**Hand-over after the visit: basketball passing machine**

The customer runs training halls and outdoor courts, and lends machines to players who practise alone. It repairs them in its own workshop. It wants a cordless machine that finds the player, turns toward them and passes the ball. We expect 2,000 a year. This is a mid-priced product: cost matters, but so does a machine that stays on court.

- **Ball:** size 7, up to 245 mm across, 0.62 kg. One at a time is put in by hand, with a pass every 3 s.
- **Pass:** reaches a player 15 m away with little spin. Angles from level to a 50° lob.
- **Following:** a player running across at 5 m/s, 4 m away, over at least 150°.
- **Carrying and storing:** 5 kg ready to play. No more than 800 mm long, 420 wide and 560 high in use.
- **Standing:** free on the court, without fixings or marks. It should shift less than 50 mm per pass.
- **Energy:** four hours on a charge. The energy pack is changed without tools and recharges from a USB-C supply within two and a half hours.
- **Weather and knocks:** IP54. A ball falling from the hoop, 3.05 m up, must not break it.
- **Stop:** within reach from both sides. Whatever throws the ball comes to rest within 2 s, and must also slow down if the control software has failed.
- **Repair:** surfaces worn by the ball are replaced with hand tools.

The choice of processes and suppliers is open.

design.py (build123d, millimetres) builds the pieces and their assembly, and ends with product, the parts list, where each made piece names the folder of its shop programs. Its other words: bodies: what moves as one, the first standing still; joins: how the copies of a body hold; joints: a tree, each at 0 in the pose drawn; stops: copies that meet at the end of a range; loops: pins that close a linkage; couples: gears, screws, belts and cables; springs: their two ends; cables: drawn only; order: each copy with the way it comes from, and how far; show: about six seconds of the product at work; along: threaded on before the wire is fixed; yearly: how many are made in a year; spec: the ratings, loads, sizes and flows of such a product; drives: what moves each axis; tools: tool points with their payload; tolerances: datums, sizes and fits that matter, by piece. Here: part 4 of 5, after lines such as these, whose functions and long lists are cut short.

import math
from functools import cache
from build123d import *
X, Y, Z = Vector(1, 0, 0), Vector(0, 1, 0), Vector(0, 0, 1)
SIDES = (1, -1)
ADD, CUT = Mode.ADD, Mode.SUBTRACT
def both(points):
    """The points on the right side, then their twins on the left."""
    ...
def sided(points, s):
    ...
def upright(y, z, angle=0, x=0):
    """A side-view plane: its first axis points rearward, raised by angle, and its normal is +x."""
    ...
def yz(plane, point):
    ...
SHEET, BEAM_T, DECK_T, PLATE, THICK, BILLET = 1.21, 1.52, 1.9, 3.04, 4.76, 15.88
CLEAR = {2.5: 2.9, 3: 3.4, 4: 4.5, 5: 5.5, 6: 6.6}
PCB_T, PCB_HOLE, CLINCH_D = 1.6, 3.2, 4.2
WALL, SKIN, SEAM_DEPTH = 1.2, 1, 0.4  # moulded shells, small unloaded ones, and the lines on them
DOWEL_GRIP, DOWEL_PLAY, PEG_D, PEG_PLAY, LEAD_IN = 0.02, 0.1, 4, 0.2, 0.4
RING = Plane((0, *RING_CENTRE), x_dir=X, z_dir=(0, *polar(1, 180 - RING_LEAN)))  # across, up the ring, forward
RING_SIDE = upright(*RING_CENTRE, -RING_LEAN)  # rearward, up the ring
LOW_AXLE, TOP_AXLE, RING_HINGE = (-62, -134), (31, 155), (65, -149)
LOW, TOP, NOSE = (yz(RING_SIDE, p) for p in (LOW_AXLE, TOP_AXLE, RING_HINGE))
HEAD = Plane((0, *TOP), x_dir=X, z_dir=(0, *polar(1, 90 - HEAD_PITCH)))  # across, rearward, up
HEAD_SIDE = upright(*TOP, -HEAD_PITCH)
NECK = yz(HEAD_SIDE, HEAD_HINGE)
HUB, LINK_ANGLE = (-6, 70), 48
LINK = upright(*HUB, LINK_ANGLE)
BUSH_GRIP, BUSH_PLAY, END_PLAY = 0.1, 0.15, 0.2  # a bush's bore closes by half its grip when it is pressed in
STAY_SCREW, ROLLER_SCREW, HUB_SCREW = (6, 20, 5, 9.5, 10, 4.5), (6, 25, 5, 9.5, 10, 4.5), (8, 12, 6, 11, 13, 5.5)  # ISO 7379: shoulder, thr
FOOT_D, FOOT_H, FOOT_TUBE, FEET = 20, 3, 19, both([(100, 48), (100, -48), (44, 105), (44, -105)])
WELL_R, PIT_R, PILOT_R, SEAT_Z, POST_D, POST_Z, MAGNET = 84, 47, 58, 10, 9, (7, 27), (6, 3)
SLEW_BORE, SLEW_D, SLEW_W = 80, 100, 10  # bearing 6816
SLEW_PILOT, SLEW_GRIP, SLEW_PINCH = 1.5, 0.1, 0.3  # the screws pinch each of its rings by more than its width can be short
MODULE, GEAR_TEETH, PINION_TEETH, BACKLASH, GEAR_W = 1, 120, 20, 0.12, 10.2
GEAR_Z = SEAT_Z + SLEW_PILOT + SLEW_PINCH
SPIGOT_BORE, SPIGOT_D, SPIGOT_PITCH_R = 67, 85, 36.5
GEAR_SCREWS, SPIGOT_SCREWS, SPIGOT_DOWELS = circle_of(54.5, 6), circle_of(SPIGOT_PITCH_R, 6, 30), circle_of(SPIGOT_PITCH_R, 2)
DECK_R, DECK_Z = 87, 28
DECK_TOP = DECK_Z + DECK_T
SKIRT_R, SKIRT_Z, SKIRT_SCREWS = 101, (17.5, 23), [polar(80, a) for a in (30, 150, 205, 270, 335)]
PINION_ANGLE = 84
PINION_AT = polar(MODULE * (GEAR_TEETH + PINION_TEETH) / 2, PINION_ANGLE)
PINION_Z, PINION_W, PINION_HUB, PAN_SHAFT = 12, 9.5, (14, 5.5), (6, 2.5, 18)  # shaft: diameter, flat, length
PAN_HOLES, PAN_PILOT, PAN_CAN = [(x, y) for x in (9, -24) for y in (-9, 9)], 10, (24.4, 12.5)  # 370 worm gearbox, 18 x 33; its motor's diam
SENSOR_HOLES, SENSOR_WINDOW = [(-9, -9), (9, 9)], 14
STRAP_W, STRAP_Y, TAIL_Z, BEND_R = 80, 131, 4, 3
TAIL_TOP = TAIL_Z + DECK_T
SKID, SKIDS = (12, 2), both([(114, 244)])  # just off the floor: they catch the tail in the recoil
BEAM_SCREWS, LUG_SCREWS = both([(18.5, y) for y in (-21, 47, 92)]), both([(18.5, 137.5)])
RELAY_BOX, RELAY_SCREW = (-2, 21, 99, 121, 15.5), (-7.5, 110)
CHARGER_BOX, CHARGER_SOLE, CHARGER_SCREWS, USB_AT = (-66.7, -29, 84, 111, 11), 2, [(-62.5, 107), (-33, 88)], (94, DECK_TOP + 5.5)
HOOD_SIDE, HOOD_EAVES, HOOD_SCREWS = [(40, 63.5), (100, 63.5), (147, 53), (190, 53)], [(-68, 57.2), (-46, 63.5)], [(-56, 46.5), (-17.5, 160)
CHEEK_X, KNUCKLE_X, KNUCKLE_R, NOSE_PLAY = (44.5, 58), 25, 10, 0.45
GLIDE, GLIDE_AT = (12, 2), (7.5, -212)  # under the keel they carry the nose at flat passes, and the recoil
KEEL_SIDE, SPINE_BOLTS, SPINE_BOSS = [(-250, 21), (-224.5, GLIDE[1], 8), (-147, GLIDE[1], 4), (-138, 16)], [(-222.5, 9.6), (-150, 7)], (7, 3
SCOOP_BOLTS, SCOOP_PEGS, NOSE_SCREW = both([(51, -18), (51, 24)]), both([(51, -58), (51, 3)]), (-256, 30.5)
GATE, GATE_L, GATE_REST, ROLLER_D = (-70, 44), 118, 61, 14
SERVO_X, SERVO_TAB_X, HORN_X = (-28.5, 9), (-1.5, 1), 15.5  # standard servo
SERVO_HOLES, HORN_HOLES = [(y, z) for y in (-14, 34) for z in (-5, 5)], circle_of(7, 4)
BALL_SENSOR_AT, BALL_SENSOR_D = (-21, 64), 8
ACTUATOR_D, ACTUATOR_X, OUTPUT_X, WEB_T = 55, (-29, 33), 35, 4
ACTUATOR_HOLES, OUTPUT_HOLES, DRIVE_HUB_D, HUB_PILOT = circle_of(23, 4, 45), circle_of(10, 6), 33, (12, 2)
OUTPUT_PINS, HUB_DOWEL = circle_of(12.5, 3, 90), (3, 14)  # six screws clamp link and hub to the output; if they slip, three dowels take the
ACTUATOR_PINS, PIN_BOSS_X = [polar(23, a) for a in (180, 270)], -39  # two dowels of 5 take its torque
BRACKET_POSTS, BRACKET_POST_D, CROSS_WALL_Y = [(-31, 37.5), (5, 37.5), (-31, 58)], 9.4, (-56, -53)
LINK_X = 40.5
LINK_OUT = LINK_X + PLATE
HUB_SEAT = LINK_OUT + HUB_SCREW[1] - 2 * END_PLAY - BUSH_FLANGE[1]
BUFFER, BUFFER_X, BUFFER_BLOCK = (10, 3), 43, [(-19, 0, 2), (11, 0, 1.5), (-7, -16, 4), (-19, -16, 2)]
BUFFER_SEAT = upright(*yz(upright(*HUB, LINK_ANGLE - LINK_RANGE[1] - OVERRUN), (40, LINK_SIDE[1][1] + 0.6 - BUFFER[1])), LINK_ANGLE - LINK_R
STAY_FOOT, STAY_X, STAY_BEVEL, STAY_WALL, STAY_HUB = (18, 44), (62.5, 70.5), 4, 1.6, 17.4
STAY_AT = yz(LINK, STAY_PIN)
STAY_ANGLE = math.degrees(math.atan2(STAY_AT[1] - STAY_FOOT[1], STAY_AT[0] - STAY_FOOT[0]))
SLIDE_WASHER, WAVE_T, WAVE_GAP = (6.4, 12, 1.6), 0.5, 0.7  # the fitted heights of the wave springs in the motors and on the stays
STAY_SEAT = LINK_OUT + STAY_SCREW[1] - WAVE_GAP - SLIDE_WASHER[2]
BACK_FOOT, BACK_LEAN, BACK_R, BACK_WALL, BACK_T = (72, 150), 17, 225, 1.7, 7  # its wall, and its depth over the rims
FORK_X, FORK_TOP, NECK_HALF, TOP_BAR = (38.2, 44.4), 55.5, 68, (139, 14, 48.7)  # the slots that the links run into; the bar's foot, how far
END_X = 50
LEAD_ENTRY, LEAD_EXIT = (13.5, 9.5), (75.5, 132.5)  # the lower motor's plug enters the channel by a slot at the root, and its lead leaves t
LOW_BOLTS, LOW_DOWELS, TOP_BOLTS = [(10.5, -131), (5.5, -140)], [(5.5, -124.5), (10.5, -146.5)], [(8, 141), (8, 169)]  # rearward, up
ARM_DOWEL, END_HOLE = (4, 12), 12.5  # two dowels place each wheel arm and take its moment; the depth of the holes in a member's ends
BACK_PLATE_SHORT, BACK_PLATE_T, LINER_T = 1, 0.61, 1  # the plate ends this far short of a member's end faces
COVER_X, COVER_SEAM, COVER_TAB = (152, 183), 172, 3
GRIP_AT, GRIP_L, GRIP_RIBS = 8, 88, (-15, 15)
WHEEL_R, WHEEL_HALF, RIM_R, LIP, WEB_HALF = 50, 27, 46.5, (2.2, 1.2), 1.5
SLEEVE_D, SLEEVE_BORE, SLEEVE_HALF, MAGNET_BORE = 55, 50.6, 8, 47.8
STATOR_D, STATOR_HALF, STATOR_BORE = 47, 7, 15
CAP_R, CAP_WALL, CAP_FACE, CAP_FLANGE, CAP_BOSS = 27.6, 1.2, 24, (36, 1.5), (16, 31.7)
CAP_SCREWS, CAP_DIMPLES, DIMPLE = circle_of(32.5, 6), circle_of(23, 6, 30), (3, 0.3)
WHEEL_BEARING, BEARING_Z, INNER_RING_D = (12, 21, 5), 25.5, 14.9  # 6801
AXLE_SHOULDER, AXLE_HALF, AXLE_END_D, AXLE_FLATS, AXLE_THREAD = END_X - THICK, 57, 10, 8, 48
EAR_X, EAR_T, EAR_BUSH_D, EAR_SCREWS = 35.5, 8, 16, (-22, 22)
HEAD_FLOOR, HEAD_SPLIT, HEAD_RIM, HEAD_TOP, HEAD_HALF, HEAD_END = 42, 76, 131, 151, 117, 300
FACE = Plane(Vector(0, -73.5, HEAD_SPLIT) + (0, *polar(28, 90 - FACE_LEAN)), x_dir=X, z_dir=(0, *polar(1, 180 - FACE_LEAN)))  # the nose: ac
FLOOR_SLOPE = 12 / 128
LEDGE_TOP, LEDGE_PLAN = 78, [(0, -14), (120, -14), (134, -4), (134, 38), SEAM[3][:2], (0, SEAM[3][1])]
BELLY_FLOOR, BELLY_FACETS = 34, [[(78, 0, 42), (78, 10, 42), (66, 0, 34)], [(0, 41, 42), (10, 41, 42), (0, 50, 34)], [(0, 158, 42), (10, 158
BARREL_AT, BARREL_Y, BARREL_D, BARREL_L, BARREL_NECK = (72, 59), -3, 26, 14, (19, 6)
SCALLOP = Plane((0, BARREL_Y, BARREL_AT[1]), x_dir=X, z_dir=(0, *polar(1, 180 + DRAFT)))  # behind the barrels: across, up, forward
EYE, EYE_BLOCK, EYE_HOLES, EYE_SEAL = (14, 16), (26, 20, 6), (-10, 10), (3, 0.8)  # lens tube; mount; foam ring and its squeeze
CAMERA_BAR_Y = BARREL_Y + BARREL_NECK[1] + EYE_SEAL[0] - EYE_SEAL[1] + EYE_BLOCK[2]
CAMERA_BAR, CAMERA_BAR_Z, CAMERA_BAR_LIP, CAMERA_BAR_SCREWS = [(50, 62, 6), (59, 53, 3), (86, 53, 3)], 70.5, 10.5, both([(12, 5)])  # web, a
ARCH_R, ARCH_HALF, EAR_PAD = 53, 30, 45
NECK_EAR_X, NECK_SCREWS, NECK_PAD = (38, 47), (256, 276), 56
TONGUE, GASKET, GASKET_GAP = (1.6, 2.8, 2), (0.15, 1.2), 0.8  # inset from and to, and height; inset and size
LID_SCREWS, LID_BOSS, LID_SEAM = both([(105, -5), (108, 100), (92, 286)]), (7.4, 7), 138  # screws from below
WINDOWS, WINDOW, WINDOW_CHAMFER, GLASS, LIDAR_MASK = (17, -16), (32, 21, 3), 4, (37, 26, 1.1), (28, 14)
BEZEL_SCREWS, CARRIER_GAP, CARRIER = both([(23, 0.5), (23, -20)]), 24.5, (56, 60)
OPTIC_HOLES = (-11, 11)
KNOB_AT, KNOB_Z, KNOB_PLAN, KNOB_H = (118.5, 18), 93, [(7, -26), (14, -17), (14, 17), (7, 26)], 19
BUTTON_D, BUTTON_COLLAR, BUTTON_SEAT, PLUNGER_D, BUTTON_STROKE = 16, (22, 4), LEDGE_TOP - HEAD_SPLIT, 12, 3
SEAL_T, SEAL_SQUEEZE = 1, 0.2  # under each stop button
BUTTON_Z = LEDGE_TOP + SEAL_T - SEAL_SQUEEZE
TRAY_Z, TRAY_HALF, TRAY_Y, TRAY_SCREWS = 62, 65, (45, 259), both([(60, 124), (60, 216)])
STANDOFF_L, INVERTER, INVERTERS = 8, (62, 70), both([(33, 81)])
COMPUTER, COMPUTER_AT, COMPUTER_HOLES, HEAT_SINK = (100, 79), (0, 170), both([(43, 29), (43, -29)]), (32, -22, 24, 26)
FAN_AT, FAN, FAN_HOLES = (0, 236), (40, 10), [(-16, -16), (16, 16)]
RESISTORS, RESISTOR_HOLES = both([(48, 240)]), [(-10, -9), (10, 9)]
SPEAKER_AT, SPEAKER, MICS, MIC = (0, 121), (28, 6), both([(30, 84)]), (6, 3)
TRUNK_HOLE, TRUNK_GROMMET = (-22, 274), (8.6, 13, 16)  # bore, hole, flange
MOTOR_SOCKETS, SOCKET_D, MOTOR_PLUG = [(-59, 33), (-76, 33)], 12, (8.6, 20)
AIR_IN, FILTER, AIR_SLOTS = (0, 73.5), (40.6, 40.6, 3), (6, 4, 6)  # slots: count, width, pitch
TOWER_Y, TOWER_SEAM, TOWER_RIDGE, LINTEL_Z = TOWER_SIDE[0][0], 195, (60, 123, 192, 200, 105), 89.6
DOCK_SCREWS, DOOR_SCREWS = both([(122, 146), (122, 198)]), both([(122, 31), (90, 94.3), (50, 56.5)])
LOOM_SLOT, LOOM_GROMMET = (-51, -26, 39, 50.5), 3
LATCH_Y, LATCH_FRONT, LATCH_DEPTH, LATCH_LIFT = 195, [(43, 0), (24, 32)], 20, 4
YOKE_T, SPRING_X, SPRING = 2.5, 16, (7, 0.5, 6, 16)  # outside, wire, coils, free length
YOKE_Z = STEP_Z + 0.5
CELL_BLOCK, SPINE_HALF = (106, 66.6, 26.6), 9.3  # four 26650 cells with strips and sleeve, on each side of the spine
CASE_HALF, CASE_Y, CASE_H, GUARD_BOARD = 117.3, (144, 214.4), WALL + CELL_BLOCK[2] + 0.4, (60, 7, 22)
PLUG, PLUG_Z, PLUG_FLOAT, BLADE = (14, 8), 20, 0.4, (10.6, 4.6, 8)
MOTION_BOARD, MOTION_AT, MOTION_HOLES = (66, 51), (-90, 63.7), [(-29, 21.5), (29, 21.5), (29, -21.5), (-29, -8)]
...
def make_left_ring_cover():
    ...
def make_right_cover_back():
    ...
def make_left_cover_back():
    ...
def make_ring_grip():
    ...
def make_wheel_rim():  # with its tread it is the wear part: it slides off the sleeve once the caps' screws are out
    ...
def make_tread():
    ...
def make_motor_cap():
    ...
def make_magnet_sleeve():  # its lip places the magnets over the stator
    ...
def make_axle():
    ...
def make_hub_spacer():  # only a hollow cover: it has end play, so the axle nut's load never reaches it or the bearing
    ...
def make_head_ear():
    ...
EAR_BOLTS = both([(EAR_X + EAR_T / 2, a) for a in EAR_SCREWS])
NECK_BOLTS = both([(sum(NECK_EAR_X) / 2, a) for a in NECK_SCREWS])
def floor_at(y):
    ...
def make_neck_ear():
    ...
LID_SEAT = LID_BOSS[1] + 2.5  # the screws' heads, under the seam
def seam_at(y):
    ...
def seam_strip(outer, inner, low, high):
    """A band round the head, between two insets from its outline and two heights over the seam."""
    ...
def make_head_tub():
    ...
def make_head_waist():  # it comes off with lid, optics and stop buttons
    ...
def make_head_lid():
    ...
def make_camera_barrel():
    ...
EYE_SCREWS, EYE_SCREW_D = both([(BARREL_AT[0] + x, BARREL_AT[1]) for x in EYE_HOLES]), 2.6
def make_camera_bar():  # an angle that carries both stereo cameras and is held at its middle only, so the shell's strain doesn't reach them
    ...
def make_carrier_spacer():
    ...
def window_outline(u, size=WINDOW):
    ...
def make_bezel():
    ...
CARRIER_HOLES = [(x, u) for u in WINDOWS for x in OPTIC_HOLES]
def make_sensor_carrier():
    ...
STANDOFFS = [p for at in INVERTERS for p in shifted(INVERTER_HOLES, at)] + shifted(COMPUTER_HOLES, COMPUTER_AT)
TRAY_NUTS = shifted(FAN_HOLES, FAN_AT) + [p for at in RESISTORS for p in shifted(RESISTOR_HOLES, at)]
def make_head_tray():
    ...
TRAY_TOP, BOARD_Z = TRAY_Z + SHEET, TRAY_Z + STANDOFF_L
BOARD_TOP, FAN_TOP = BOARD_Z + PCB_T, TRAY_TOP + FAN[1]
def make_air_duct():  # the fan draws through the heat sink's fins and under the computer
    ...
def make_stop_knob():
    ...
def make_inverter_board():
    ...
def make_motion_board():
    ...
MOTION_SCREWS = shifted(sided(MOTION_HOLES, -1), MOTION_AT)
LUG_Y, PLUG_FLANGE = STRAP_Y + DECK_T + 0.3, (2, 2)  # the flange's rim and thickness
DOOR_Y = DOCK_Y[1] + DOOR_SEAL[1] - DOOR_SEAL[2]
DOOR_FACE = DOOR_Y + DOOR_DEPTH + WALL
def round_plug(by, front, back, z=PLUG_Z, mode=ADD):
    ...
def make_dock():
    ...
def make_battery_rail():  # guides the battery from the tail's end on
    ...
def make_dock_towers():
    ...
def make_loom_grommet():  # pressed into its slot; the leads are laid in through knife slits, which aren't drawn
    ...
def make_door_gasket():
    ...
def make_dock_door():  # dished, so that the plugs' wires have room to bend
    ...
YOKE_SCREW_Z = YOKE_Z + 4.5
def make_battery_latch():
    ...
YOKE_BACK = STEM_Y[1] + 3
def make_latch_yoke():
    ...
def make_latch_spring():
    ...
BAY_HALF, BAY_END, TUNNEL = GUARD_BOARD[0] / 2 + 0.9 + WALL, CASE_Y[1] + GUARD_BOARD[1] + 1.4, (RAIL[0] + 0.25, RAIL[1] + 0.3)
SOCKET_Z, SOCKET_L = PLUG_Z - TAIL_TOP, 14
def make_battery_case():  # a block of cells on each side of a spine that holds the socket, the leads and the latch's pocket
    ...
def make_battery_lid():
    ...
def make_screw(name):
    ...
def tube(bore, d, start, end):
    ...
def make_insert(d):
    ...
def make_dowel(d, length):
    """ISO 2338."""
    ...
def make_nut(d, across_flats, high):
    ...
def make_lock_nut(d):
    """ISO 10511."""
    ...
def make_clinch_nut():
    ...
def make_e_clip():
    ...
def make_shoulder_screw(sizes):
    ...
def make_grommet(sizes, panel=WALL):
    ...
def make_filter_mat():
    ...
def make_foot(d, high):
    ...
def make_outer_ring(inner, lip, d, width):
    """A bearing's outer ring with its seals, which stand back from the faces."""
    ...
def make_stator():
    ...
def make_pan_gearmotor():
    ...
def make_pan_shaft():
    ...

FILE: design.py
def make_tilt_actuator():
    back, front = ACTUATOR_X
    with BuildPart() as part:
        rods(CENTRE, ACTUATOR_D, back, front)
        chamfer(part.edges().filter_by(GeomType.CIRCLE), 0.8)
        holes(CENTRE, 32.05, front - 10, front)
        holes(ACTUATOR_HOLES, 4, back, back + 8)
        holes(ACTUATOR_PINS, 5 + DOWEL_PLAY, back, back + 7)
    return part.part


def make_tilt_output():
    with BuildPart() as part:
        rods(CENTRE, 32, ACTUATOR_X[1] - 9.95, OUTPUT_X)
        holes(CENTRE, HUB_PILOT[0], OUTPUT_X - HUB_PILOT[1] - 1, OUTPUT_X)
        holes(OUTPUT_HOLES, 3, OUTPUT_X - 8, OUTPUT_X)
        holes(OUTPUT_PINS, HUB_DOWEL[0] + DOWEL_PLAY, OUTPUT_X - 7, OUTPUT_X)
    return part.part


def make_gate_servo():
    with BuildPart() as part:
        prism(rounded(-10, 30, -10, 10, 1.5), Plane.XY, *SERVO_X)
        prism(rounded(-17, 37, -9, 9, 1.5), Plane.XY, *SERVO_TAB_X)
        holes(SERVO_HOLES, 4.3, *SERVO_TAB_X)
        holes(CENTRE, 9.05, SERVO_X[1] - 6, SERVO_X[1])
    return part.part


def make_gate_horn():
    with BuildPart() as part:
        rods(CENTRE, 9, SERVO_X[1] - 5.95, HORN_X)
        rods(CENTRE, 20, HORN_X - 3, HORN_X)
        holes(HORN_HOLES, 3, HORN_X - 3, HORN_X)
    return part.part


def make_ball_sensor():
    with BuildPart() as part:
        turned([(0, -6), (6, -6), (6, 0), (BALL_SENSOR_D / 2, 0), (BALL_SENSOR_D / 2, 4), (0, 4)])
    return part.part


def make_angle_sensor():
    with BuildPart() as part:
        prism(rounded(-13, 13, -13, 13, 2), Plane.XY, 0, PCB_T)
        block(-2.5, 2.5, -2, 2, -1.6, 0)
        prism([(-11.5, 11.5), (-11.5, -2), (2, -11.5), (11.5, -11.5), (11.5, 2), (-2, 11.5)], Plane.XY, PCB_T, 5)
        holes(SENSOR_HOLES, PCB_HOLE, 0, PCB_T)
    return part.part


def optic(width, high, lenses, d):
    with BuildPart() as part:
        prism(rounded(-width / 2, width / 2, -high / 2, high / 2, 2), Plane.XY, 0, CARRIER_GAP - 8)
        rods(lenses, d, CARRIER_GAP - 8, CARRIER_GAP - 2)
        holes([(x, 0) for x in OPTIC_HOLES], 2.5, 0, 6)
    return part.part


def make_lidar():
    return optic(34, 19, both([(7, 0)]), 12)


def make_main_camera():
    return optic(30, 26, CENTRE, 17)


def make_stereo_camera():
    (d, length), (wide, high, deep) = EYE, EYE_BLOCK
    with BuildPart() as part:
        prism(rounded(-wide / 2, wide / 2, -high / 2, high / 2, 2), Plane.XY, 0, deep)
        turned([(0, deep), (d / 2, deep), (d / 2, deep + length), (5, deep + length), (3, deep + length - 1.5), (0, deep + length - 1.5)])
        holes([(x, 0) for x in EYE_HOLES], 2.5, 0, deep - 0.5)
    return part.part


def make_motor_socket():
    r = SOCKET_D / 2
    with BuildPart() as part:
        turned([(MOTOR_PLUG[0] / 2 + 0.05, -1.5), (r + 1.5, -1.5), (r + 1.5, 0), (r, 0), (r, WALL + 0.1), (r + 0.5, WALL + 0.1), (r - 0.5, 5), (r - 0.5, 12), (0, 12), (0, 7), (MOTOR_PLUG[0] / 2 + 0.05, 7)])
    return part.part


def make_glass():
    with BuildPart() as part:
        prism(window_outline(0, GLASS), Plane.XY, 0, GLASS[2])
    return part.part


def make_stop_switch():
    with BuildPart() as part:
        rods(CENTRE, BUTTON_D, -15, 0)
        rods(CENTRE, BUTTON_COLLAR[0], 0, BUTTON_COLLAR[1])
        holes(CENTRE, PLUNGER_D + 0.05, -4 - BUTTON_STROKE, BUTTON_COLLAR[1])
    return part.part


def make_computer():
    with BuildPart() as part:
        prism(rounded(-COMPUTER[0] / 2, COMPUTER[0] / 2, -COMPUTER[1] / 2, COMPUTER[1] / 2, 3), Plane.XY, 0, PCB_T)
        half, front, back, top = HEAT_SINK
        block(-half, half, front, back, PCB_T, 9)
        for k in range(9):
            block(7.75 * k - half, 7.75 * k - half + 2, front, back, 9, top)
        block(-34, 34, -38, -30, PCB_T, 8)
        holes(COMPUTER_HOLES, PCB_HOLE, 0, PCB_T)
    return part.part


def make_fan():
    side, high = FAN
    with BuildPart() as part:
        prism(rounded(-side / 2, side / 2, -side / 2, side / 2, 3), Plane.XY, 0, high)
        holes(CENTRE, side - 3, 0, high)
        rods(CENTRE, 18, 0, high - 1)
        with PolarLocations(0, 2, 45, 180):
            Box(side - 2, 2, 2, align=(Align.CENTER, Align.CENTER, Align.MIN))
        holes(FAN_HOLES, CLEAR[3], 0, high)
    return part.part


def make_brake_resistor():
    with BuildPart() as part:
        block(-14, 14, -14, 14, 0, 2)
        block(-6, 6, -14, 14, 2, 14)
        rods([(0, 8)], 2, -22, 22, REAR)
        holes(RESISTOR_HOLES, PCB_HOLE, 0, 2)
    return part.part


def make_relay():
    x0, x1, y0, y1, high = RELAY_BOX
    with BuildPart() as part:
        block(x0, x1, y0, y1, 0, high)
        block(RELAY_SCREW[0] - 4, x0, RELAY_SCREW[1] - 5, RELAY_SCREW[1] + 5, 0, 2)
        holes([RELAY_SCREW], PCB_HOLE, 0, 2)
    return part.part


def make_charger():
    x0, x1, y0, y1, high = CHARGER_BOX
    with BuildPart() as part:
        block(x0, x1, y0, y1, 0, high)
        for x, y in CHARGER_SCREWS:
            block(x - 4.5, x + 4.5, y - 4.5, y + 4.5, CHARGER_SOLE, high, CUT)
        holes(CHARGER_SCREWS, PCB_HOLE, 0, CHARGER_SOLE)
        prism(shifted(rounded(-4.2, 4.2, -1.3, 1.3, 1.2), (USB_AT[0], USB_AT[1] - DECK_TOP)), SIDE, x0, x0 + 6.5, CUT)  # USB-C mouth, 8.4 x 2.6
    return part.part


def make_socket_cap():
    with BuildPart() as part:
        extrude(grown(USB_WAY, 0.25), amount=SKIN, dir=-Z)
        extrude(grown(USB_WAY, 1.5), amount=1.2, dir=Z)
    return part.part


def make_rocker_switch():
    with BuildPart() as part:
        block(-9.5, 9.5, -6.35, 6.35, -11, 0)
        block(-3.9, 3.9, -2.4, 2.4, -17.1, -11)
        block(-10.5, 10.5, -7.5, 7.5, 0, 2)
        prism([(-8.3, 2), (8.3, 2), (8.3, 5.1), (-8.3, 3.1)], REAR, -5, 5)
        for s in SIDES:  # spring barbs
            prism(sided([(9.5, -7), (10.1, -WALL - 0.05), (9.5, -WALL - 0.05)], s), REAR, -3, 3)
    return part.part


def make_cell_block():
    with BuildPart() as part:
        with BuildSketch(REAR):
            SlotOverall(CELL_BLOCK[0], CELL_BLOCK[2])
        extrude(amount=CELL_BLOCK[1] / 2, both=True)
    return part.part


def make_protection_board():
    with BuildPart() as part:
        Box(*GUARD_BOARD, align=(Align.CENTER, Align.MIN, Align.MIN))
    return part.part


def make_battery_socket():
    wide, high, deep = BLADE
    with BuildPart() as part:
        round_plug(0, 0, SOCKET_L, 0)
        block(-wide / 2 - 0.2, wide / 2 + 0.2, 0, deep + 0.5, -high / 2 - 0.2, high / 2 + 0.2, CUT)
        chamfer(part.faces().sort_by(Axis.Y)[0].inner_wires()[0].edges(), 0.8)
        with BuildPart():
            round_plug(1.5, WALL + 0.25, WALL + 1.75, 0)
            round_plug(-0.5, WALL + 0.25, WALL + 1.75, 0, CUT)
    return part.part


def make_dock_plug():
    wide, high, deep = BLADE
    with BuildPart() as part:
        block(-wide / 2, wide / 2, LUG_Y, CASE_Y[0] + deep, -high / 2, high / 2)
        chamfer(part.edges().group_by(Axis.Y)[-1], 1)
        round_plug(0, LUG_Y, CASE_Y[0] - 0.3, 0)
        round_plug(PLUG_FLANGE[0], LUG_Y - 0.2, LUG_Y + PLUG_FLANGE[1], 0)
    return part.part


# ---- Where things stand

FLIP = Rot(180, 0, 0)
SCREWS = {"Gear screw": "ISO7380 M3x16", "Spigot screw": "ISO7380 M3x25", "Pan motor screw": "ISO7380 M3x8", "Pinion set screw": "ISO4026 M3x4",
          "Skirt screw": "TAPPING 2.9x9.5", "Scoop bolt": "ISO7380 M5x10", "Drive screw": "ISO7380 M4x10", "Angle sensor screw": "ISO7380 M3x6", "Servo screw": "TAPPING 3.5x9.5",
          "Horn screw": "ISO7380 M3x5", "Nose screw": "TAPPING 2.9x9.5", "Post screw": "ISO7380 M3x10", "Actuator screw": "ISO7380 M4x10", "Cradle bolt": "ISO7380 M4x16",
          "Arm screw": "ISO7380 M5x12", "Bracket screw": "ISO10642 M4x12", "Torque screw": "ISO7380 M5x10", "Back plate screw": "ISO7380 M3x8",
          "Cover screw": "ISO7380 M3x10", "Cap screw": "ISO7380 M3x5", "Ear screw": "ISO7380 M4x10",
          "Bezel screw": "ISO4762 M3x30", "Optic screw": "ISO4762 M2.5x6", "Tray screw": "TAPPING 2.9x9.5", "Board screw": "ISO7380 M3x6",
          "Fan screw": "ISO7380 M3x16", "Resistor screw": "ISO7380 M3x6", "Lid screw": "ISO7380 M3x8", "Dock screw": "ISO7380 M3x6",
          "Module screw": "TAPPING 2.9x6.5", "Yoke screw": "TAPPING 2.9x9.5", "Door screw": "TAPPING 2.9x9.5", "Spine screw": "TAPPING 2.9x9.5", "Link screw": "ISO10642 M3x16",
          "Beam screw": "ISO7380 M3x6", "Relay screw": "ISO7380 M3x6", "Charger screw": "ISO7380 M3x6", "Hood screw": "ISO7380 M3x6",
          "Bar screw": "ISO7380 M3x5", "Eye screw": "ISO4762 M2.5x6"}
DOWELS = {"Spigot dowel": (3, 10), "Cradle dowel": (4, 8), "Actuator dowel": (5, 16), "Arm dowel": ARM_DOWEL, "Hub dowel": HUB_DOWEL}


def on(points, height, way=1, plane=Plane.XY):
    """Places over a plane, pointing along its normal or against it."""
    return [plane.location * Pos(p[0], p[1], height) * (FLIP if way < 0 else Pos()) for p in points]


def outward(points, x, plane=SIDE, way=1):
    """Places at this distance from the middle, right side first, pointing outward or inward."""
    return [place for s in SIDES for place in on(points, s * x, s * way, plane)]


def twins(plane, x, thickness):
    """A flat plate on the right, from x outward, and the same plate on the left."""
    return [plane.location * Pos(0, 0, z) for z in (x, -x - thickness)]


def fitted(name, places):
    screw = make_screw(SCREWS[name])
    return [place * screw for place in places]


def each(shape, places):
    return [place * shape for place in places]


MOTORS = [RING_SIDE.location * Pos(*axle) for axle in (LOW_AXLE, TOP_AXLE)]
CAP_ENDS = [motor * turn for motor in MOTORS for turn in (Pos(), FLIP)]
HALVES = [RING.location, RING.location * Pos(0, 0, COVER_SEAT) * Rot(0, 180, 0)]
GRIPS = [RING.location * Pos(0, GRIP_AT) * Rot(0, 0, 90 - 90 * s) for s in SIDES]
HEAD_AT, FACE_AT = HEAD.location, Plane(HEAD.location * FACE.location)
NOSE_ON, BARRELS = Plane(HEAD_AT * REAR.location), both([BARREL_AT])  # the head from the front: across, up, forward
STAY, CRADLE = upright(*STAY_FOOT, STAY_ANGLE), Pos(0, *BACK_FOOT) * Rot(-BACK_LEAN, 0, 0)
STAY_PINS = [STAY_FOOT, STAY_AT]
PINION_TURN = PINION_ANGLE + 180 / PINION_TEETH
PINION_PLACE = Pos(*PINION_AT) * Rot(0, 0, PINION_TURN)
GATE_PLANE = upright(*GATE, GATE_REST)
ROLLER = yz(GATE_PLANE, (GATE_L, 0))
CELL_Z, GUARD_Y = TAIL_TOP + WALL + CELL_BLOCK[2] / 2, CASE_Y[1] - 0.6
ON_SLOPE = [HEAD_AT * Pos(x, y, floor_at(y)) * Rot(math.degrees(math.atan(FLOOR_SLOPE)), 0, 0) for x, y in (TRUNK_HOLE, FAN_AT)]

if __name__ == "__main__":
    assembly = Compound(children=[
        Pos() * make_base(),  # Base-1
        *each(make_foot(FOOT_D, FOOT_H), on(FEET, FOOT_H)),  # Foot
        Pos(0, 0, POST_Z[0]) * make_magnet_post(),  # Magnet post-1
        *fitted("Post screw", on(CENTRE, POST_Z[0] - 2.5, -1)),  # Post screw
        Pos(0, 0, POST_Z[1] - MAGNET[1]) * tube(0, MAGNET[0], 0, MAGNET[1]),  # Angle magnet-1
        Pos(0, 0, GEAR_Z) * make_ring_gear(),  # Ring gear-1
        *fitted("Gear screw", on(GEAR_SCREWS, SEAT_Z - 4, -1)),  # Gear screw
        Pos(0, 0, SEAT_Z) * make_outer_ring(SPIGOT_D + 1, SLEW_D - 6, SLEW_D, SLEW_W),  # Slew outer ring-1
        Pos(0, 0, SEAT_Z) * tube(SLEW_BORE, SPIGOT_D + 1, 0, SLEW_W),  # Slew inner ring-1
        Pos(0, 0, SEAT_Z + SLEW_PINCH) * make_spigot(),  # Spigot-1
        *each(make_dowel(*DOWELS["Spigot dowel"]), on(SPIGOT_DOWELS, DECK_TOP + 0.5, -1)),  # Spigot dowel
        Pos(0, 0, SEAT_Z - DECK_T) * make_clamp_ring(),  # Clamp ring-1
        *fitted("Spigot screw", on(SPIGOT_SCREWS, SEAT_Z - DECK_T, -1)),  # Spigot screw
        Pos() * make_deck_plate(),  # Deck plate-1
        *each(make_clinch_nut(), on(SPIGOT_SCREWS, DECK_TOP) + on(DECK_NUTS, DECK_Z, -1)),  # Deck nut
        Pos() * make_right_tail_beam(),  # Right tail beam-1
        Pos() * make_left_tail_beam(),  # Left tail beam-1
        *fitted("Beam screw", on(BEAM_SCREWS + LUG_SCREWS, DECK_TOP + BEAM_T)),  # Beam screw
        Pos() * make_deck_hood(),  # Deck hood-1
        *fitted("Hood screw", [Pos(*at, z + 2) for at, z in zip(HOOD_SCREWS, HOOD_FEET)]),  # Hood screw
        *each(make_foot(*SKID), on(SKIDS, TAIL_Z)),  # Skid pad
        Pos() * make_deck_skirt(),  # Deck skirt-1
        *fitted("Skirt screw", on(SKIRT_SCREWS, DECK_TOP)),  # Skirt screw
        Pos(*PINION_AT, DECK_TOP) * make_pan_gearmotor(),  # Pan gearmotor-1
        PINION_PLACE * Pos(0, 0, DECK_TOP) * make_pan_shaft(),  # Pan shaft-1
        *fitted("Pan motor screw", on(PAN_SCREWS, DECK_Z, -1)),  # Pan motor screw
        PINION_PLACE * Pos(0, 0, PINION_Z) * make_pinion(),  # Pinion-1
        *fitted("Pinion set screw", [PINION_PLACE * Pos(PAN_SHAFT[1] + 4, 0, PINION_Z + PINION_W + PINION_HUB[1] / 2) * Rot(0, 90, 0)]),  # Pinion set screw
        Pos(0, 0, DECK_TOP) * make_angle_sensor(),  # Angle sensor-1
        *fitted("Angle sensor screw", on(SENSOR_HOLES, DECK_TOP + PCB_T)),  # Angle sensor screw
        Pos() * make_right_scoop_frame(),  # Right scoop frame-1
        Pos() * make_left_scoop_frame(),  # Left scoop frame-1
        Pos() * make_drive_bracket(),  # Drive bracket-1
        *each(make_insert(4), on(BRACKET_POSTS, -CHEEK_X[0], -1, SIDE)),  # Drive insert
        *fitted("Drive screw", on(BRACKET_POSTS, -CHEEK_X[0] - 4, -1, SIDE)),  # Drive screw
        *fitted("Spine screw", on(SPINE_BOLTS, SPINE_SEAT, 1, SIDE)),  # Spine screw
        *each(make_foot(*GLIDE), on(both([GLIDE_AT]), GLIDE[1])),  # Keel glide
        *each(make_foot(*BUFFER), [BUFFER_SEAT.location * Pos(0, 0, s * BUFFER_X) * Rot(90, 0, 0) for s in SIDES]),  # Recoil buffer
        *each(make_insert(5), on(SCOOP_BOLTS, DECK_TOP, -1)),  # Scoop insert
        *fitted("Scoop bolt", on(SCOOP_BOLTS, DECK_Z, -1)),  # Scoop bolt
        Pos() * make_nose_block(),  # Nose block-1
        *fitted("Nose screw", outward([NOSE_SCREW], NOSE_SEAT)),  # Nose screw
        upright(*GATE).location * make_gate_servo(),  # Gate servo-1
        *fitted("Servo screw", on(SERVO_SCREWS, SERVO_TAB_X[1], 1, SIDE)),  # Servo screw
        GATE_PLANE.location * make_gate_horn(),  # Gate horn-1
        GATE_PLANE.location * Pos(0, 0, HORN_X) * make_gate_arm(),  # Gate arm-1
        *fitted("Horn screw", on(HORN_HOLES, HORN_X + DECK_T, 1, GATE_PLANE)),  # Horn screw
        *each(make_gate_roller(), on([ROLLER], HORN_X - END_PLAY, -1, SIDE)),  # Gate roller
        *each(make_shoulder_screw(ROLLER_SCREW), on([ROLLER], HORN_X - ROLLER_SCREW[1], -1, SIDE)),  # Roller screw
        *each(make_lock_nut(5), on([ROLLER], HORN_X + DECK_T, 1, SIDE)),  # Roller nut
        *each(make_ball_sensor(), on([BALL_SENSOR_AT], -CROSS_WALL_Y[1], 1, REAR)),  # Ball sensor
        upright(*HUB).location * make_tilt_actuator(),  # Tilt actuator-1
        LINK.location * make_tilt_output(),  # Tilt output-1
        *fitted("Actuator screw", on(ACTUATOR_SCREWS, WEB_X[0], -1, SIDE)),  # Actuator screw
        *each(make_dowel(*DOWELS["Actuator dowel"]), on(ACTUATOR_DOWELS, PIN_BOSS_X, 1, SIDE)),  # Actuator dowel
        LINK.location * Pos(0, 0, OUTPUT_X) * make_drive_hub(),  # Drive hub-1

        *each(make_dowel(*HUB_DOWEL), on(OUTPUT_PINS, LINK_OUT, -1, LINK)),  # Hub dowel
        *fitted("Link screw", on(OUTPUT_HOLES, LINK_OUT, 1, LINK)),  # Link screw
        *each(make_shoulder_screw(HUB_SCREW), outward([HUB], LINK_OUT + HUB_SCREW[1])),  # Hub screw
        *each(make_lock_nut(6), on([HUB], -LINK_X, 1, SIDE)),  # Hub nut
        *each(make_pivot_bush(), outward([NOSE], NOSE_X) + outward([HUB], HUB_SEAT) + outward([NECK], NECK_EAR_X[1])),  # Pivot bush
        *each(make_lattice_link(), twins(LINK, LINK_X, PLATE)),  # Lattice link
        CRADLE * make_cradle_frame(),  # Cradle frame-1
        *each(make_lock_nut(4), outward([CRADLE_BOLT], SEAT_X, way=-1)),  # Cradle nut
        *fitted("Cradle bolt", outward([CRADLE_BOLT], LINK_OUT)),  # Cradle bolt
        *each(make_dowel(*DOWELS["Cradle dowel"]), outward(CRADLE_DOWELS, SEAT_X - 0.2)),  # Cradle dowel
        STAY.location * make_right_stay(),  # Right stay-1
        STAY.location * make_left_stay(),  # Left stay-1
        *each(tube(*SLIDE_WASHER[:2], 0, SLIDE_WASHER[2]), outward([STAY_FOOT], STAY_SEAT)),  # Stay washer
        *each(tube(*SLIDE_WASHER[:2], 0, WAVE_GAP), outward([STAY_FOOT], STAY_SEAT + SLIDE_WASHER[2])),  # Stay spring washer
        *each(make_shoulder_screw(STAY_SCREW), outward(STAY_PINS, LINK_OUT + STAY_SCREW[1])),  # Stay screw
        *each(make_lock_nut(5), outward([STAY_FOOT], LINK_OUT, way=-1) + outward([STAY_AT], LINK_X, way=-1)),  # Stay nut
        upright(*NOSE).location * FLIP * make_nose_pin(),  # Nose pin-1
        upright(*NECK).location * FLIP * make_head_pin(),  # Head pin-1
        *each(make_e_clip(), on([NOSE], -LOW_END_X - END_PLAY, -1, SIDE) + on([NECK], -NECK_HALF - 2 * END_PLAY, -1, SIDE)),  # E-clip
        RING.location * make_right_ring_member(),  # Right ring member-1
        RING.location * make_left_ring_member(),  # Left ring member-1
        *each(make_ring_back_plate(), [HALVES[0] * Pos(0, 0, COVER_SEAT), HALVES[1] * Pos(0, 0, -BACK_PLATE_T)]),  # Ring back plate
        *fitted("Back plate screw", on(both(BACK_PLATE_SCREWS), COVER_SEAT, -1, RING)),  # Back plate screw
        HALVES[1] * Pos(*LEAD_EXIT, -BACK_PLATE_T) * make_grommet(TRUNK_GROMMET, BACK_PLATE_T),  # Lead grommet-1
        RING.location * make_right_ring_liner(),  # Right ring liner-1
        RING.location * make_left_ring_liner(),  # Left ring liner-1
        RING.location * make_right_cover_back(),  # Right cover back-1
        RING.location * make_left_cover_back(),  # Left cover back-1
        RING.location * make_right_ring_cover(),  # Right ring cover-1
        RING.location * make_left_ring_cover(),  # Left ring cover-1
        *fitted("Cover screw", on(both(COVER_SCREWS), COVER_SEAT - COVER_TAB, -1, RING)),  # Cover screw
        *each(make_ring_grip(), GRIPS),  # Ring grip
        *each(make_wheel_arm(), twins(RING_SIDE, ARM_X, PLATE)),  # Wheel arm
        *each(make_dowel(*ARM_DOWEL), outward(LOW_DOWELS, ARM_X, RING_SIDE)),  # Arm dowel
        *fitted("Arm screw", outward(LOW_BOLTS, ARM_X, RING_SIDE, -1)),  # Arm screw
        *each(make_torque_arm(), twins(Plane(MOTORS[0]), AXLE_SHOULDER, SHEET)),  # Torque arm
        *fitted("Torque screw", outward([TORQUE_AT], AXLE_SHOULDER, RING_SIDE, -1)),  # Torque screw
        *each(make_torque_nut(), outward([TORQUE_AT], LOW_END_X, RING_SIDE)),  # Torque nut
        *each(make_top_bracket(), outward([TOP_AXLE], AXLE_SHOULDER, RING_SIDE)),  # Top bracket
        *fitted("Bracket screw", outward(TOP_BOLTS, AXLE_SHOULDER, RING_SIDE, -1)),  # Bracket screw
        *each(make_axle(), MOTORS),  # Axle
        *each(make_stator(), MOTORS),  # Stator
        *each(tube(WHEEL_BEARING[0] + 0.1, INNER_RING_D, 0, WAVE_T), [motor * Pos(0, 0, -BEARING_Z) for motor in MOTORS]),  # Preload washer
        *each(make_wheel_rim(), MOTORS),  # Wheel rim
        *each(make_tread(), MOTORS),  # Tread
        *each(make_magnet_sleeve(), MOTORS),  # Magnet sleeve
        *each(tube(MAGNET_BORE, SLEEVE_BORE - 0.06, -STATOR_HALF, STATOR_HALF), MOTORS),  # Magnet ring
        *each(make_motor_cap(), CAP_ENDS),  # Motor cap
        *each(make_outer_ring(INNER_RING_D, 18.5, *WHEEL_BEARING[1:]), [end * Pos(0, 0, BEARING_Z) for end in CAP_ENDS]),  # Wheel bearing outer ring
        *each(tube(WHEEL_BEARING[0], INNER_RING_D, 0, WHEEL_BEARING[2]), [end * Pos(0, 0, BEARING_Z) for end in CAP_ENDS]),  # Wheel bearing inner ring
        *fitted("Cap screw", [end * Pos(*p, WEB_HALF + CAP_FLANGE[1]) for k, end in enumerate(CAP_ENDS) for p in CAP_SCREWS[k % 2::2]]),  # Cap screw
        *each(make_hub_spacer(), CAP_ENDS[:2]),  # Hub spacer
        *each(make_nut(AXLE_END_D, 16, 5), [end * Pos(0, 0, x) for end, x in zip(CAP_ENDS, (LOW_END_X, LOW_END_X, END_X, END_X))]),  # Axle nut
        *each(make_head_ear(), twins(HEAD_SIDE, EAR_X, EAR_T)),  # Head ear
        *each(make_ear_bush(), outward(CENTRE, EAR_X + EAR_T, HEAD_SIDE)),  # Ear bush
        *each(make_neck_ear(), twins(HEAD_SIDE, NECK_EAR_X[0], NECK_EAR_X[1] - NECK_EAR_X[0])),  # Neck ear
        *each(make_insert(4), on(EAR_BOLTS, HEAD_FLOOR, 1, HEAD) + [HEAD_AT * Pos(x, y, floor_at(y) - 0.3) for x, y in NECK_BOLTS]),  # Ear insert
        *fitted("Ear screw", on(EAR_BOLTS, EAR_PAD, 1, HEAD) + on(NECK_BOLTS, NECK_PAD, 1, HEAD)),  # Ear screw
        HEAD_AT * make_head_tub(),  # Head tub-1
        ON_SLOPE[0] * make_grommet(TRUNK_GROMMET),  # Trunk grommet-1
        *each(make_motor_socket(), on(MOTOR_SOCKETS, HEAD_FLOOR, 1, HEAD)),  # Motor socket
        *each(tube(0, MOTOR_PLUG[0], 7 - MOTOR_PLUG[1], 7), on(MOTOR_SOCKETS, HEAD_FLOOR, 1, HEAD)),  # Motor plug
        *each(make_filter_mat(), [*on([AIR_IN], BELLY_FLOOR + WALL, 1, HEAD), ON_SLOPE[1] * Pos(0, (WALL + FILTER[2] / 2) * FLOOR_SLOPE, WALL)]),  # Filter mat
        *each(make_insert(3), [HEAD_AT * Pos(x, y, seam_at(y) - LID_BOSS[1]) * FLIP for x, y in LID_SCREWS]),  # Lid insert
        HEAD_AT * seam_strip(GASKET[0], sum(GASKET), -GASKET_GAP, GASKET[1] - GASKET_GAP),  # Lid gasket-1
        HEAD_AT * make_head_waist(),  # Head waist-1
        HEAD_AT * make_head_lid(),  # Head lid-1
        *fitted("Lid screw", [HEAD_AT * Pos(x, y, seam_at(y) - LID_SEAT) * FLIP for x, y in LID_SCREWS]),  # Lid screw
        FACE_AT.location * make_bezel(),  # Bezel-1
        *each(make_insert(3), on(BEZEL_SCREWS, 0, -1, FACE_AT)),  # Bezel insert
        *each(make_glass(), on([(0, u) for u in WINDOWS], 0.05, 1, FACE_AT)),  # Window
        FACE_AT.location * Pos(0, 0, -CARRIER_GAP - SHEET) * make_sensor_carrier(),  # Sensor carrier-1
        *each(make_carrier_spacer(), on(BEZEL_SCREWS, -CARRIER_GAP, 1, FACE_AT)),  # Carrier spacer
        *fitted("Bezel screw", on(BEZEL_SCREWS, -CARRIER_GAP - SHEET, -1, FACE_AT)),  # Bezel screw
        FACE_AT.location * Pos(0, WINDOWS[0], -CARRIER_GAP) * make_lidar(),  # Lidar-1
        FACE_AT.location * Pos(0, WINDOWS[1], -CARRIER_GAP) * make_main_camera(),  # Main camera-1
        *fitted("Optic screw", on(CARRIER_HOLES, -CARRIER_GAP - SHEET, -1, FACE_AT)),  # Optic screw
        *each(make_camera_barrel(), on(both([(BARREL_AT[0], 0)]), 0, 1, Plane(HEAD_AT * SCALLOP.location))),  # Camera barrel
        *each(make_camera_bar(), on(CENTRE, -CAMERA_BAR_Y - SHEET, 1, NOSE_ON)),  # Camera bar
        *each(make_insert(3), on(CAMERA_BAR_SCREWS, CAMERA_BAR_Z, 1, HEAD)),  # Bar insert
        *fitted("Bar screw", on(CAMERA_BAR_SCREWS, CAMERA_BAR_Z + SHEET, 1, HEAD)),  # Bar screw
        *each(make_stereo_camera(), on(BARRELS, -CAMERA_BAR_Y, 1, NOSE_ON)),  # Stereo camera
        *fitted("Eye screw", on(EYE_SCREWS, -CAMERA_BAR_Y - SHEET, -1, NOSE_ON)),  # Eye screw
        *each(tube(EYE[0], BARREL_NECK[0], 0, EYE_SEAL[0]), on(BARRELS, EYE_BLOCK[2] - CAMERA_BAR_Y, 1, NOSE_ON)),  # Camera seal
        *each(tube(BUTTON_D + 0.1, BUTTON_COLLAR[0], 0, SEAL_T), on(both([KNOB_AT]), LEDGE_TOP, 1, HEAD)),  # Stop switch seal
        *each(make_stop_switch(), on(both([KNOB_AT]), BUTTON_Z, 1, HEAD)),  # Stop switch
        *each(make_nut(BUTTON_D, 19, 2.5), on(both([KNOB_AT]), LEDGE_TOP - BUTTON_SEAT, -1, HEAD)),  # Stop switch nut
        *each(tube(0, PLUNGER_D, -4, KNOB_Z + 8 - BUTTON_Z), on(both([KNOB_AT]), BUTTON_Z, 1, HEAD)),  # Stop plunger
        *each(make_stop_knob(), on(both([KNOB_AT]), KNOB_Z, 1, HEAD)),  # Stop knob
        *each(tube(0, SPEAKER[0], 0, SPEAKER[1]), on([SPEAKER_AT], BELLY_FLOOR + WALL, 1, HEAD)),  # Speaker
        *each(tube(0, MIC[0], 0, MIC[1]), on(MICS, BELLY_FLOOR + WALL, 1, HEAD)),  # Microphone
        HEAD_AT * Pos(0, 0, TRAY_Z) * make_head_tray(),  # Head tray-1
        *fitted("Tray screw", on(TRAY_SCREWS, TRAY_TOP, 1, HEAD)),  # Tray screw
        *each(tube(3, CLINCH_D, 0, STANDOFF_L), on(STANDOFFS, TRAY_Z, 1, HEAD)),  # Standoff
        *each(make_clinch_nut(), on(TRAY_NUTS, TRAY_Z, -1, HEAD)),  # Tray nut
        *each(make_inverter_board(), on(INVERTERS, BOARD_Z, 1, HEAD)),  # Inverter board
        *each(make_computer(), on([COMPUTER_AT], BOARD_Z, 1, HEAD)),  # Computer
        *fitted("Board screw", on(STANDOFFS, BOARD_Z + PCB_T, 1, HEAD)),  # Board screw
        *each(make_fan(), on([FAN_AT], TRAY_TOP, 1, HEAD)),  # Fan
        HEAD_AT * make_air_duct(),  # Air duct-1
        *fitted("Fan screw", on(TRAY_NUTS[:2], FAN_TOP + 2, 1, HEAD)),  # Fan screw
        *each(make_brake_resistor(), on(RESISTORS, TRAY_TOP, 1, HEAD)),  # Brake resistor
        *fitted("Resistor screw", on(TRAY_NUTS[2:], TRAY_TOP + 2, 1, HEAD)),  # Resistor screw
        Pos() * make_dock(),  # Dock-1
        Pos(0, 0, TAIL_TOP) * make_battery_rail(),  # Battery rail-1
        Pos() * make_dock_towers(),  # Dock towers-1
        *each(make_insert(3), on(DOCK_SCREWS, TAIL_TOP, -1) + on(LUG_SCREWS, DECK_TOP) + on(HOOD_SCREWS[1:], HOOD_FEET[1])),  # Dock insert
        *fitted("Dock screw", on(DOCK_SCREWS, TAIL_Z, -1)),  # Dock screw
        Pos(0, 0, PLUG_Z) * make_dock_plug(),  # Dock plug-1
        *each(make_loom_grommet(), on(CENTRE, -TOWER_Y - LOOM_GROMMET, 1, REAR)),  # Loom grommet
        Plane((MOTION_AT[0], MOTION_Y, MOTION_AT[1]), x_dir=-X, z_dir=Y).location * make_motion_board(),  # Motion board-1
        Pos(0, 0, DECK_TOP) * make_relay(),  # Drive relay-1
        *fitted("Relay screw", on([RELAY_SCREW], DECK_TOP + 2)),  # Relay screw
        Pos(0, 0, DECK_TOP) * make_charger(),  # Charger-1
        *fitted("Charger screw", on(CHARGER_SCREWS, DECK_TOP + CHARGER_SOLE)),  # Charger screw
        *fitted("Module screw", on(MOTION_SCREWS, -MOTION_Y - PCB_T, -1, REAR)),  # Module screw
        Pos() * make_battery_latch(),  # Battery latch-1
        Pos() * make_latch_yoke(),  # Latch yoke-1
        *fitted("Yoke screw", on([(0, YOKE_SCREW_Z)], -YOKE_BACK, -1, REAR)),  # Yoke screw
        *each(make_latch_spring(), on(both([(SPRING_X, LATCH_Y)]), YOKE_Z + YOKE_T)),  # Latch spring
        Pos() * make_dock_door(),  # Dock door-1
        *each(make_door_gasket(), on(CENTRE, -DOOR_Y, 1, REAR)),  # Door gasket
        *each(make_socket_cap(), on([USB_AT], HOOD_LEFT, -1, SIDE)),  # Socket cap
        *each(make_rocker_switch(), on([ROCKER_AT], -DOOR_FACE, -1, REAR)),  # Power switch
        *fitted("Door screw", on(DOOR_SCREWS, -DOOR_Y - 2, -1, REAR)),  # Door screw
        Pos(0, 0, TAIL_TOP) * make_battery_case(),  # Battery case-1
        Pos(0, 0, TAIL_TOP + CASE_H) * make_battery_lid(),  # Battery lid-1
        *each(make_cell_block(), on(both([(SPINE_HALF + 0.2 + CELL_BLOCK[0] / 2, sum(CASE_Y) / 2)]), CELL_Z)),  # Cell block
        Pos(0, GUARD_Y, TAIL_TOP + TUNNEL[1] + WALL) * make_protection_board(),  # Protection board-1
        Pos(0, CASE_Y[0], PLUG_Z) * make_battery_socket(),  # Battery socket-1
    ])

# ---- The product

GRAPHITE, SILVER, BLACK, ORANGE, PAINTED = "#4a4e55 plastic", "#6b6f76 plastic", "#1b1c1f plastic", "#e2701f plastic", "#4a4e55 paint"
DARK_METAL, BLACK_METAL = "#3a3d42 anodised aluminium", "#141518 anodised aluminium"
AL, AL_SHEET, AL_STRONG, AL_CAST, ACETAL, NYLON = "aluminium 6061-T6", "aluminium 5052-H32", "aluminium 7075-T6", "aluminium A380", "acetal (POM)", "PA6-GF30"
MADE = {
    **{f"{side} {name}": made for side in ("Right", "Left") for name, made in (("scoop frame", (NYLON, SILVER)), ("stay", (NYLON, SILVER)), ("ring member", (AL_CAST, "#3a3d42 paint")),
                                                                                ("ring liner", ("ASA", ORANGE)), ("ring cover", ("ASA", GRAPHITE)), ("cover back", ("ASA", GRAPHITE)))},
    "Base": ("ASA", GRAPHITE), "Deck skirt": ("ASA", BLACK), "Deck hood": ("ASA", BLACK), "Drive bracket": (NYLON, BLACK), "Cradle frame": (NYLON, GRAPHITE), "Nose block": ("ASA", ORANGE),
    "Ring grip": ("ASA", ORANGE), "Head ear": (NYLON, BLACK), "Neck ear": (NYLON, GRAPHITE), "Air duct": ("ASA", BLACK), "Stop knob": ("ASA", ORANGE),
    "Head tub": ("ASA", PAINTED), "Head waist": ("ASA", PAINTED), "Head lid": ("ASA", PAINTED), "Bezel": ("ASA", PAINTED),
    "Dock": ("ASA", GRAPHITE), "Dock towers": ("ASA", GRAPHITE), "Dock door": ("ASA", GRAPHITE), "Battery latch": ("ASA", ORANGE), "Latch yoke": ("ASA", BLACK),
    "Battery rail": ("ASA", BLACK), "Battery case": ("PC-ABS V0", BLACK), "Battery lid": ("PC-ABS V0", BLACK), "Camera bar": (AL_SHEET, "aluminium"),
    "Right tail beam": (AL_SHEET, BLACK_METAL), "Left tail beam": (AL_SHEET, BLACK_METAL),
    "Deck plate": (AL_SHEET, DARK_METAL), "Clamp ring": (AL_SHEET, "aluminium"), "Lattice link": (AL, BLACK_METAL),
    "Wheel arm": (AL, BLACK_METAL), "Top bracket": (AL, DARK_METAL), "Head tray": (AL_SHEET, "aluminium"), "Sensor carrier": (AL_SHEET, BLACK_METAL),
    "Torque arm": ("stainless spring steel 301", "stainless steel"), "Ring back plate": (AL, BLACK_METAL), "Gate arm": (AL_STRONG, BLACK_METAL),
    "Door gasket": ("foam", "black foam"), "Loom grommet": ("rubber EPDM", "black rubber"),
    "Ring gear": (ACETAL, BLACK), "Pinion": (AL_STRONG, "aluminium"), "Spigot": (AL, "aluminium"), "Pivot bush": (ACETAL, BLACK), "Ear bush": (ACETAL, BLACK),
    "Magnet post": (AL, "aluminium"), "Carrier spacer": (AL, "aluminium"), "Camera barrel": ("ABS", BLACK), "Gate roller": (ACETAL, BLACK),
    "Hub spacer": ("ASA", BLACK), "Nose pin": (AL_STRONG, DARK_METAL), "Head pin": (AL_STRONG, DARK_METAL),
    "Drive hub": (AL_STRONG, "aluminium"), "Axle": (AL_STRONG, DARK_METAL), "Torque nut": (AL, "#e2701f anodised aluminium"),
    "Wheel rim": (AL, BLACK_METAL), "Motor cap": (AL, BLACK_METAL), "Magnet sleeve": ("mild steel S235", "zinc steel"),
    "Tread": ("rubber NBR", "black rubber"), "Latch spring": ("stainless steel 304", "stainless steel"),
    "Inverter board": ("FR4", "green"), "Motion board": ("FR4", "green")}


def thread(d, pitch, start, end, male=False):
    return {"male": male, "d": d, "pitch": pitch, "from": list(start), "to": list(end)}


def tapped(points, d, pitch, start, end):
    return [thread(d, pitch, (*p, start), (*p, end)) for p in points]


def unit(name, grams, finish="black plastic", **more):
    return {"bought": name, "grams": grams, "finish": finish, **more}


def shoulder_screw(sizes, pitch, grams):
    d, length, m, tail = sizes[:4]
    return unit(f"socket shoulder screw {d} x {length}, M{m}", grams, "blackened steel", material="steel", threads=[thread(m, pitch, (0, 0, -length), (0, 0, -length - tail), True)])


PAN_MOTOR = "DC motor 370 with worm gearbox, 24 V, 90 rpm, rated 0.35 N m, peak 0.85 N m, self-locking, with Hall encoder"
TILT_MOTOR = "planetary servo actuator 55 x 64, 36:1, 24 V, 30 rpm, rated 10 N m, peak 24 N m, backdrivable, with power-off brake, absolute encoder and CAN"
MOTOR_LINK = "8.6 mm, IP66, three poles of 15 A and six signal poles"
SERVO, SLEW, STOP = "waterproof standard servo with aluminium disc horn, 6 V, rated 1 N m, peak 2 N m", "four-point ball bearing 6816, 80 x 100 x 10, sealed", "latching stop button switch 16 mm, push to stop and pull to reset, normally closed, 24 V 3 A"
BOUGHT = {
    **{name: {"bought": size, "finish": "blackened steel"} for name, size in SCREWS.items()},
    **{name: {"bought": f"ISO2338 {d}x{length}"} for name, (d, length) in DOWELS.items()},
    "Recoil buffer": {"bought": "FOOT 10x3"}, "Bezel insert": {"bought": "INSERT M3x4"}, "Bar insert": {"bought": "INSERT M3x4"}, "Cradle nut": {"bought": "ISO10511 M4"},
    "Lid gasket": unit("closed-cell foam cord 1.2 x 1.2, 1.1 m, ends bonded", 0.4, "black foam", material="foam"), "Camera seal": unit("closed-cell foam ring 14 x 19 x 3", 0.1, "black foam", material="foam"),
    "Socket cap": unit("silicone dust cap for a USB-C panel opening 13 x 7", 0.3, "black rubber", material="silicone"),
    "Motor socket": unit(f"snap-in panel socket {MOTOR_LINK}", 3), "Motor plug": unit(f"keyed plug {MOTOR_LINK}", 2),
    "Foot": {"bought": "FOOT 20x3"}, "Skid pad": {"bought": "FOOT 12x2"}, "Angle magnet": {"bought": "MAGNET 6x3"},  # it is magnetised across its diameter
    "Keel glide": unit("self-adhesive PTFE glide 12 x 2", 0.4),
    "Deck nut": {"bought": "CLINCH M3"}, "Tray nut": {"bought": "CLINCH M3"}, "Standoff": {"bought": "STANDOFF M3x8"},
    "Scoop insert": {"bought": "INSERT M5x7"}, "Drive insert": {"bought": "INSERT M4x6"}, "Ear insert": {"bought": "INSERT M4x6"},
    "Lid insert": {"bought": "INSERT M3x4"}, "Dock insert": {"bought": "INSERT M3x4"}, "E-clip": {"bought": "DIN6799 6"},
    "Stay washer": {"bought": "NYLON M6", "finish": "black plastic"}, "Stay nut": {"bought": "ISO7040 M5"},
    "Stay spring washer": unit("wave spring washer 6.4 x 12, free height 1.3, 60 N/mm", 0.3, "steel", material="spring steel"),
    "Axle nut": {"bought": "ISO4035 M10x1", "finish": "blackened steel"}, "Power switch": unit("sealed snap-in rocker switch 19 x 12.7, IP65, 30 V 3 A", 4),
    "Wheel bearing outer ring": {"bought": "BEARING 6801", "grams": 4}, "Wheel bearing inner ring": {"bought": "BEARING 6801", "grams": 2},
    "Stay screw": shoulder_screw(STAY_SCREW, 0.8, 8), "Roller screw": shoulder_screw(ROLLER_SCREW, 0.8, 9), "Hub screw": shoulder_screw(HUB_SCREW, 1, 13),
    "Roller nut": {"bought": "ISO7040 M5"}, "Hub nut": {"bought": "ISO7040 M6"}, "Filter mat": unit("open-cell filter foam 40.6 x 40.6 x 3", 0.2, "black foam", material="foam"),
    "Trunk grommet": unit("rubber grommet for a 13 mm hole", 0.5, "black rubber", material="rubber"),
    "Lead grommet": unit("rubber grommet for a 13 mm hole in thin sheet", 0.5, "black rubber", material="rubber"),
    "Preload washer": unit("wave spring washer 12 x 15, free height 1.2", 0.3, "steel", material="spring steel"),
    "Slew outer ring": unit(SLEW, 90, "steel", material="bearing steel"), "Slew inner ring": unit(SLEW, 55, "steel", material="bearing steel"),
    "Pan gearmotor": unit(PAN_MOTOR, 155, "zinc steel", threads=tapped(PAN_HOLES, 3, 0.5, 0, 7)), "Pan shaft": unit(PAN_MOTOR, 8, "steel"),
    "Tilt actuator": unit(TILT_MOTOR, 350, "dark grey paint", threads=tapped(ACTUATOR_HOLES, 4, 0.7, ACTUATOR_X[0], ACTUATOR_X[0] + 8)),
    "Tilt output": unit(TILT_MOTOR, 35, "steel", threads=tapped(OUTPUT_HOLES, 3, 0.5, OUTPUT_X, OUTPUT_X - 8)),
    "Gate servo": unit(SERVO, 56), "Gate horn": unit(SERVO, 4, "aluminium", threads=tapped(HORN_HOLES, 3, 0.5, HORN_X, HORN_X - 3)),
    "Stator": unit("frameless outrunner motor 4714, 350 rpm/V, 25.6 V, 13 A peak, with three Hall sensors and thermistor", 120, "copper"),
    "Magnet ring": unit("frameless outrunner motor 4714, 350 rpm/V, 25.6 V, 13 A peak, with three Hall sensors and thermistor", 22, "nickel"),
    "Ball sensor": unit("sealed infrared proximity sensor 5 V", 3), "Angle sensor": unit("potted magnetic angle sensor module AS5600, 3.3 V, IP67", 4),
    "Lidar": unit("solid-state time-of-flight lidar module, 240 x 240 points, 25 m, 5 V 3 W", 22, threads=tapped([(x, 0) for x in OPTIC_HOLES], 2.5, 0.45, 0, 6)),
    "Main camera": unit("camera module, 1 inch sensor, f/1.7 lens, 5 V 2 W", 25, threads=tapped([(x, 0) for x in OPTIC_HOLES], 2.5, 0.45, 0, 6)),
    "Stereo camera": unit("camera module with 14 mm lens tube, global shutter, 5 V 0.5 W", 7, threads=tapped([(x, 0) for x in EYE_HOLES], 2.5, 0.45, 0, EYE_BLOCK[2] - 0.5)),
    "Window": unit("coated glass window 37 x 26 x 1.1", 2.6, "#15181c glass", material="glass"),
    "Stop switch seal": unit("rubber sealing washer 16 x 22 x 1", 0.2, "black rubber", material="rubber EPDM"),
    "Stop switch nut": unit("panel nut M16 x 1", 1.5, "nickel", material="brass", threads=tapped(CENTRE, BUTTON_D, 1, 0, 2.5)),
    "Stop switch": unit(STOP, 7, threads=[thread(BUTTON_D, 1, (0, 0, 0), (0, 0, -15), True)]), "Stop plunger": unit(STOP, 3), "Speaker": unit("speaker 28 mm, 8 ohm 2 W", 6), "Microphone": unit("microphone capsule 6 x 3", 0.3),
    "Computer": unit("embedded computer 15 TOPS with radio, CAN and heat sink, 9 to 36 V 12 W", 110, "dark grey paint"), "Fan": unit("fan 40 x 10, 5 V 0.5 W", 13),
    "Brake resistor": unit("aluminium-clad resistor 1.2 ohm 25 W, with thermal fuse 130 C", 14, "brass"), "Drive relay": unit("sealed micro relay 24 V 30 A, normally open", 18),
    "Charger": unit("potted USB-C PD charger module 65 W on an aluminium sole, IP67, 29.2 V for 8 LiFePO4 cells", 20),
    "Cell block": unit("LiFePO4 battery pack of four 26650 cells, 12.8 V 3.8 Ah, sealed in shrink sleeve, with balance taps and thermistor", 345, "blue plastic"),
    "Protection board": unit("battery protection board 8S LiFePO4, 30 A, with balancer, fuse and thermistor", 18, "green plastic"),
    "Battery socket": unit("blade connector socket, 2 poles, 30 A", 3, "yellow plastic"), "Dock plug": unit("floating blade connector plug, 2 poles, 30 A", 3, "yellow plastic")}

PIECES = {**{name: {"folder": name.lower().replace(" ", "_"), "material": material, "finish": finish} for name, (material, finish) in MADE.items()}, **BOUGHT}


def n(name, *numbers):
    return [f"{name}-{k}" for k in numbers or (1,)]


def run(name, last, first=1):
    return n(name, *range(first, last + 1))


def one(*names):
    return [f"{name}-1" for name in names]


def two(*names):
    return [copy for name in names for copy in run(name, 2)]


def joined(copies, hosts, how):
    return [[copy, hosts[k * len(hosts) // len(copies)], how] for k, copy in enumerate(copies)]


def put(copies, way=None, travel=40, **more):
    return {"put": [copies] if isinstance(copies, str) else copies, **({"from": list(way), "travel": travel} if way else {}), **more}


def group(name, *steps):
    return {"group": name, "steps": list(steps)}


def from_sides(copies, travel=40, way=1):
    """The first half of the copies from the right, the others from the left."""
    half = len(copies) // 2
    return [put(copies[:half], X * way, travel), put(copies[half:], X * -way, travel)]


def rotor(k):
    caps = (2 * k - 1, 2 * k)
    return [*(f"{name}-{k}" for name in ("Wheel rim", "Tread", "Magnet sleeve", "Magnet ring")), *n("Motor cap", *caps), *n("Wheel bearing outer ring", *caps), *run("Cap screw", 6 * k, 6 * k - 5)]


def motor_steps(k, name):
    near, far = 2 * k - 1, 2 * k
    return [group(f"cap {near}", put(n("Motor cap", near)), put(n("Wheel bearing outer ring", near) + n("Wheel bearing inner ring", near), -X), put(n("Magnet sleeve", k), -X), put(n("Magnet ring", k), -X)),
            group(f"cap {far}", put(n("Motor cap", far)), put(n("Wheel bearing outer ring", far) + n("Wheel bearing inner ring", far), X)),
            group(f"rim {k}", put(n("Wheel rim", k)), put(n("Tread", k), in_place="poured")),  # pressed and cured onto the rim
            group(name, put(n("Axle", k)), put(n("Stator", k), -X, 80), put(n("Preload washer", k), -X), put(f"@cap {near}", X, 70), put(f"@rim {k}", -X, 90),
                  put(f"@cap {far}", -X, 70), *from_sides(run("Cap screw", 6 * k, 6 * k - 5)), *(from_sides(two("Hub spacer")) if k == 1 else []))]
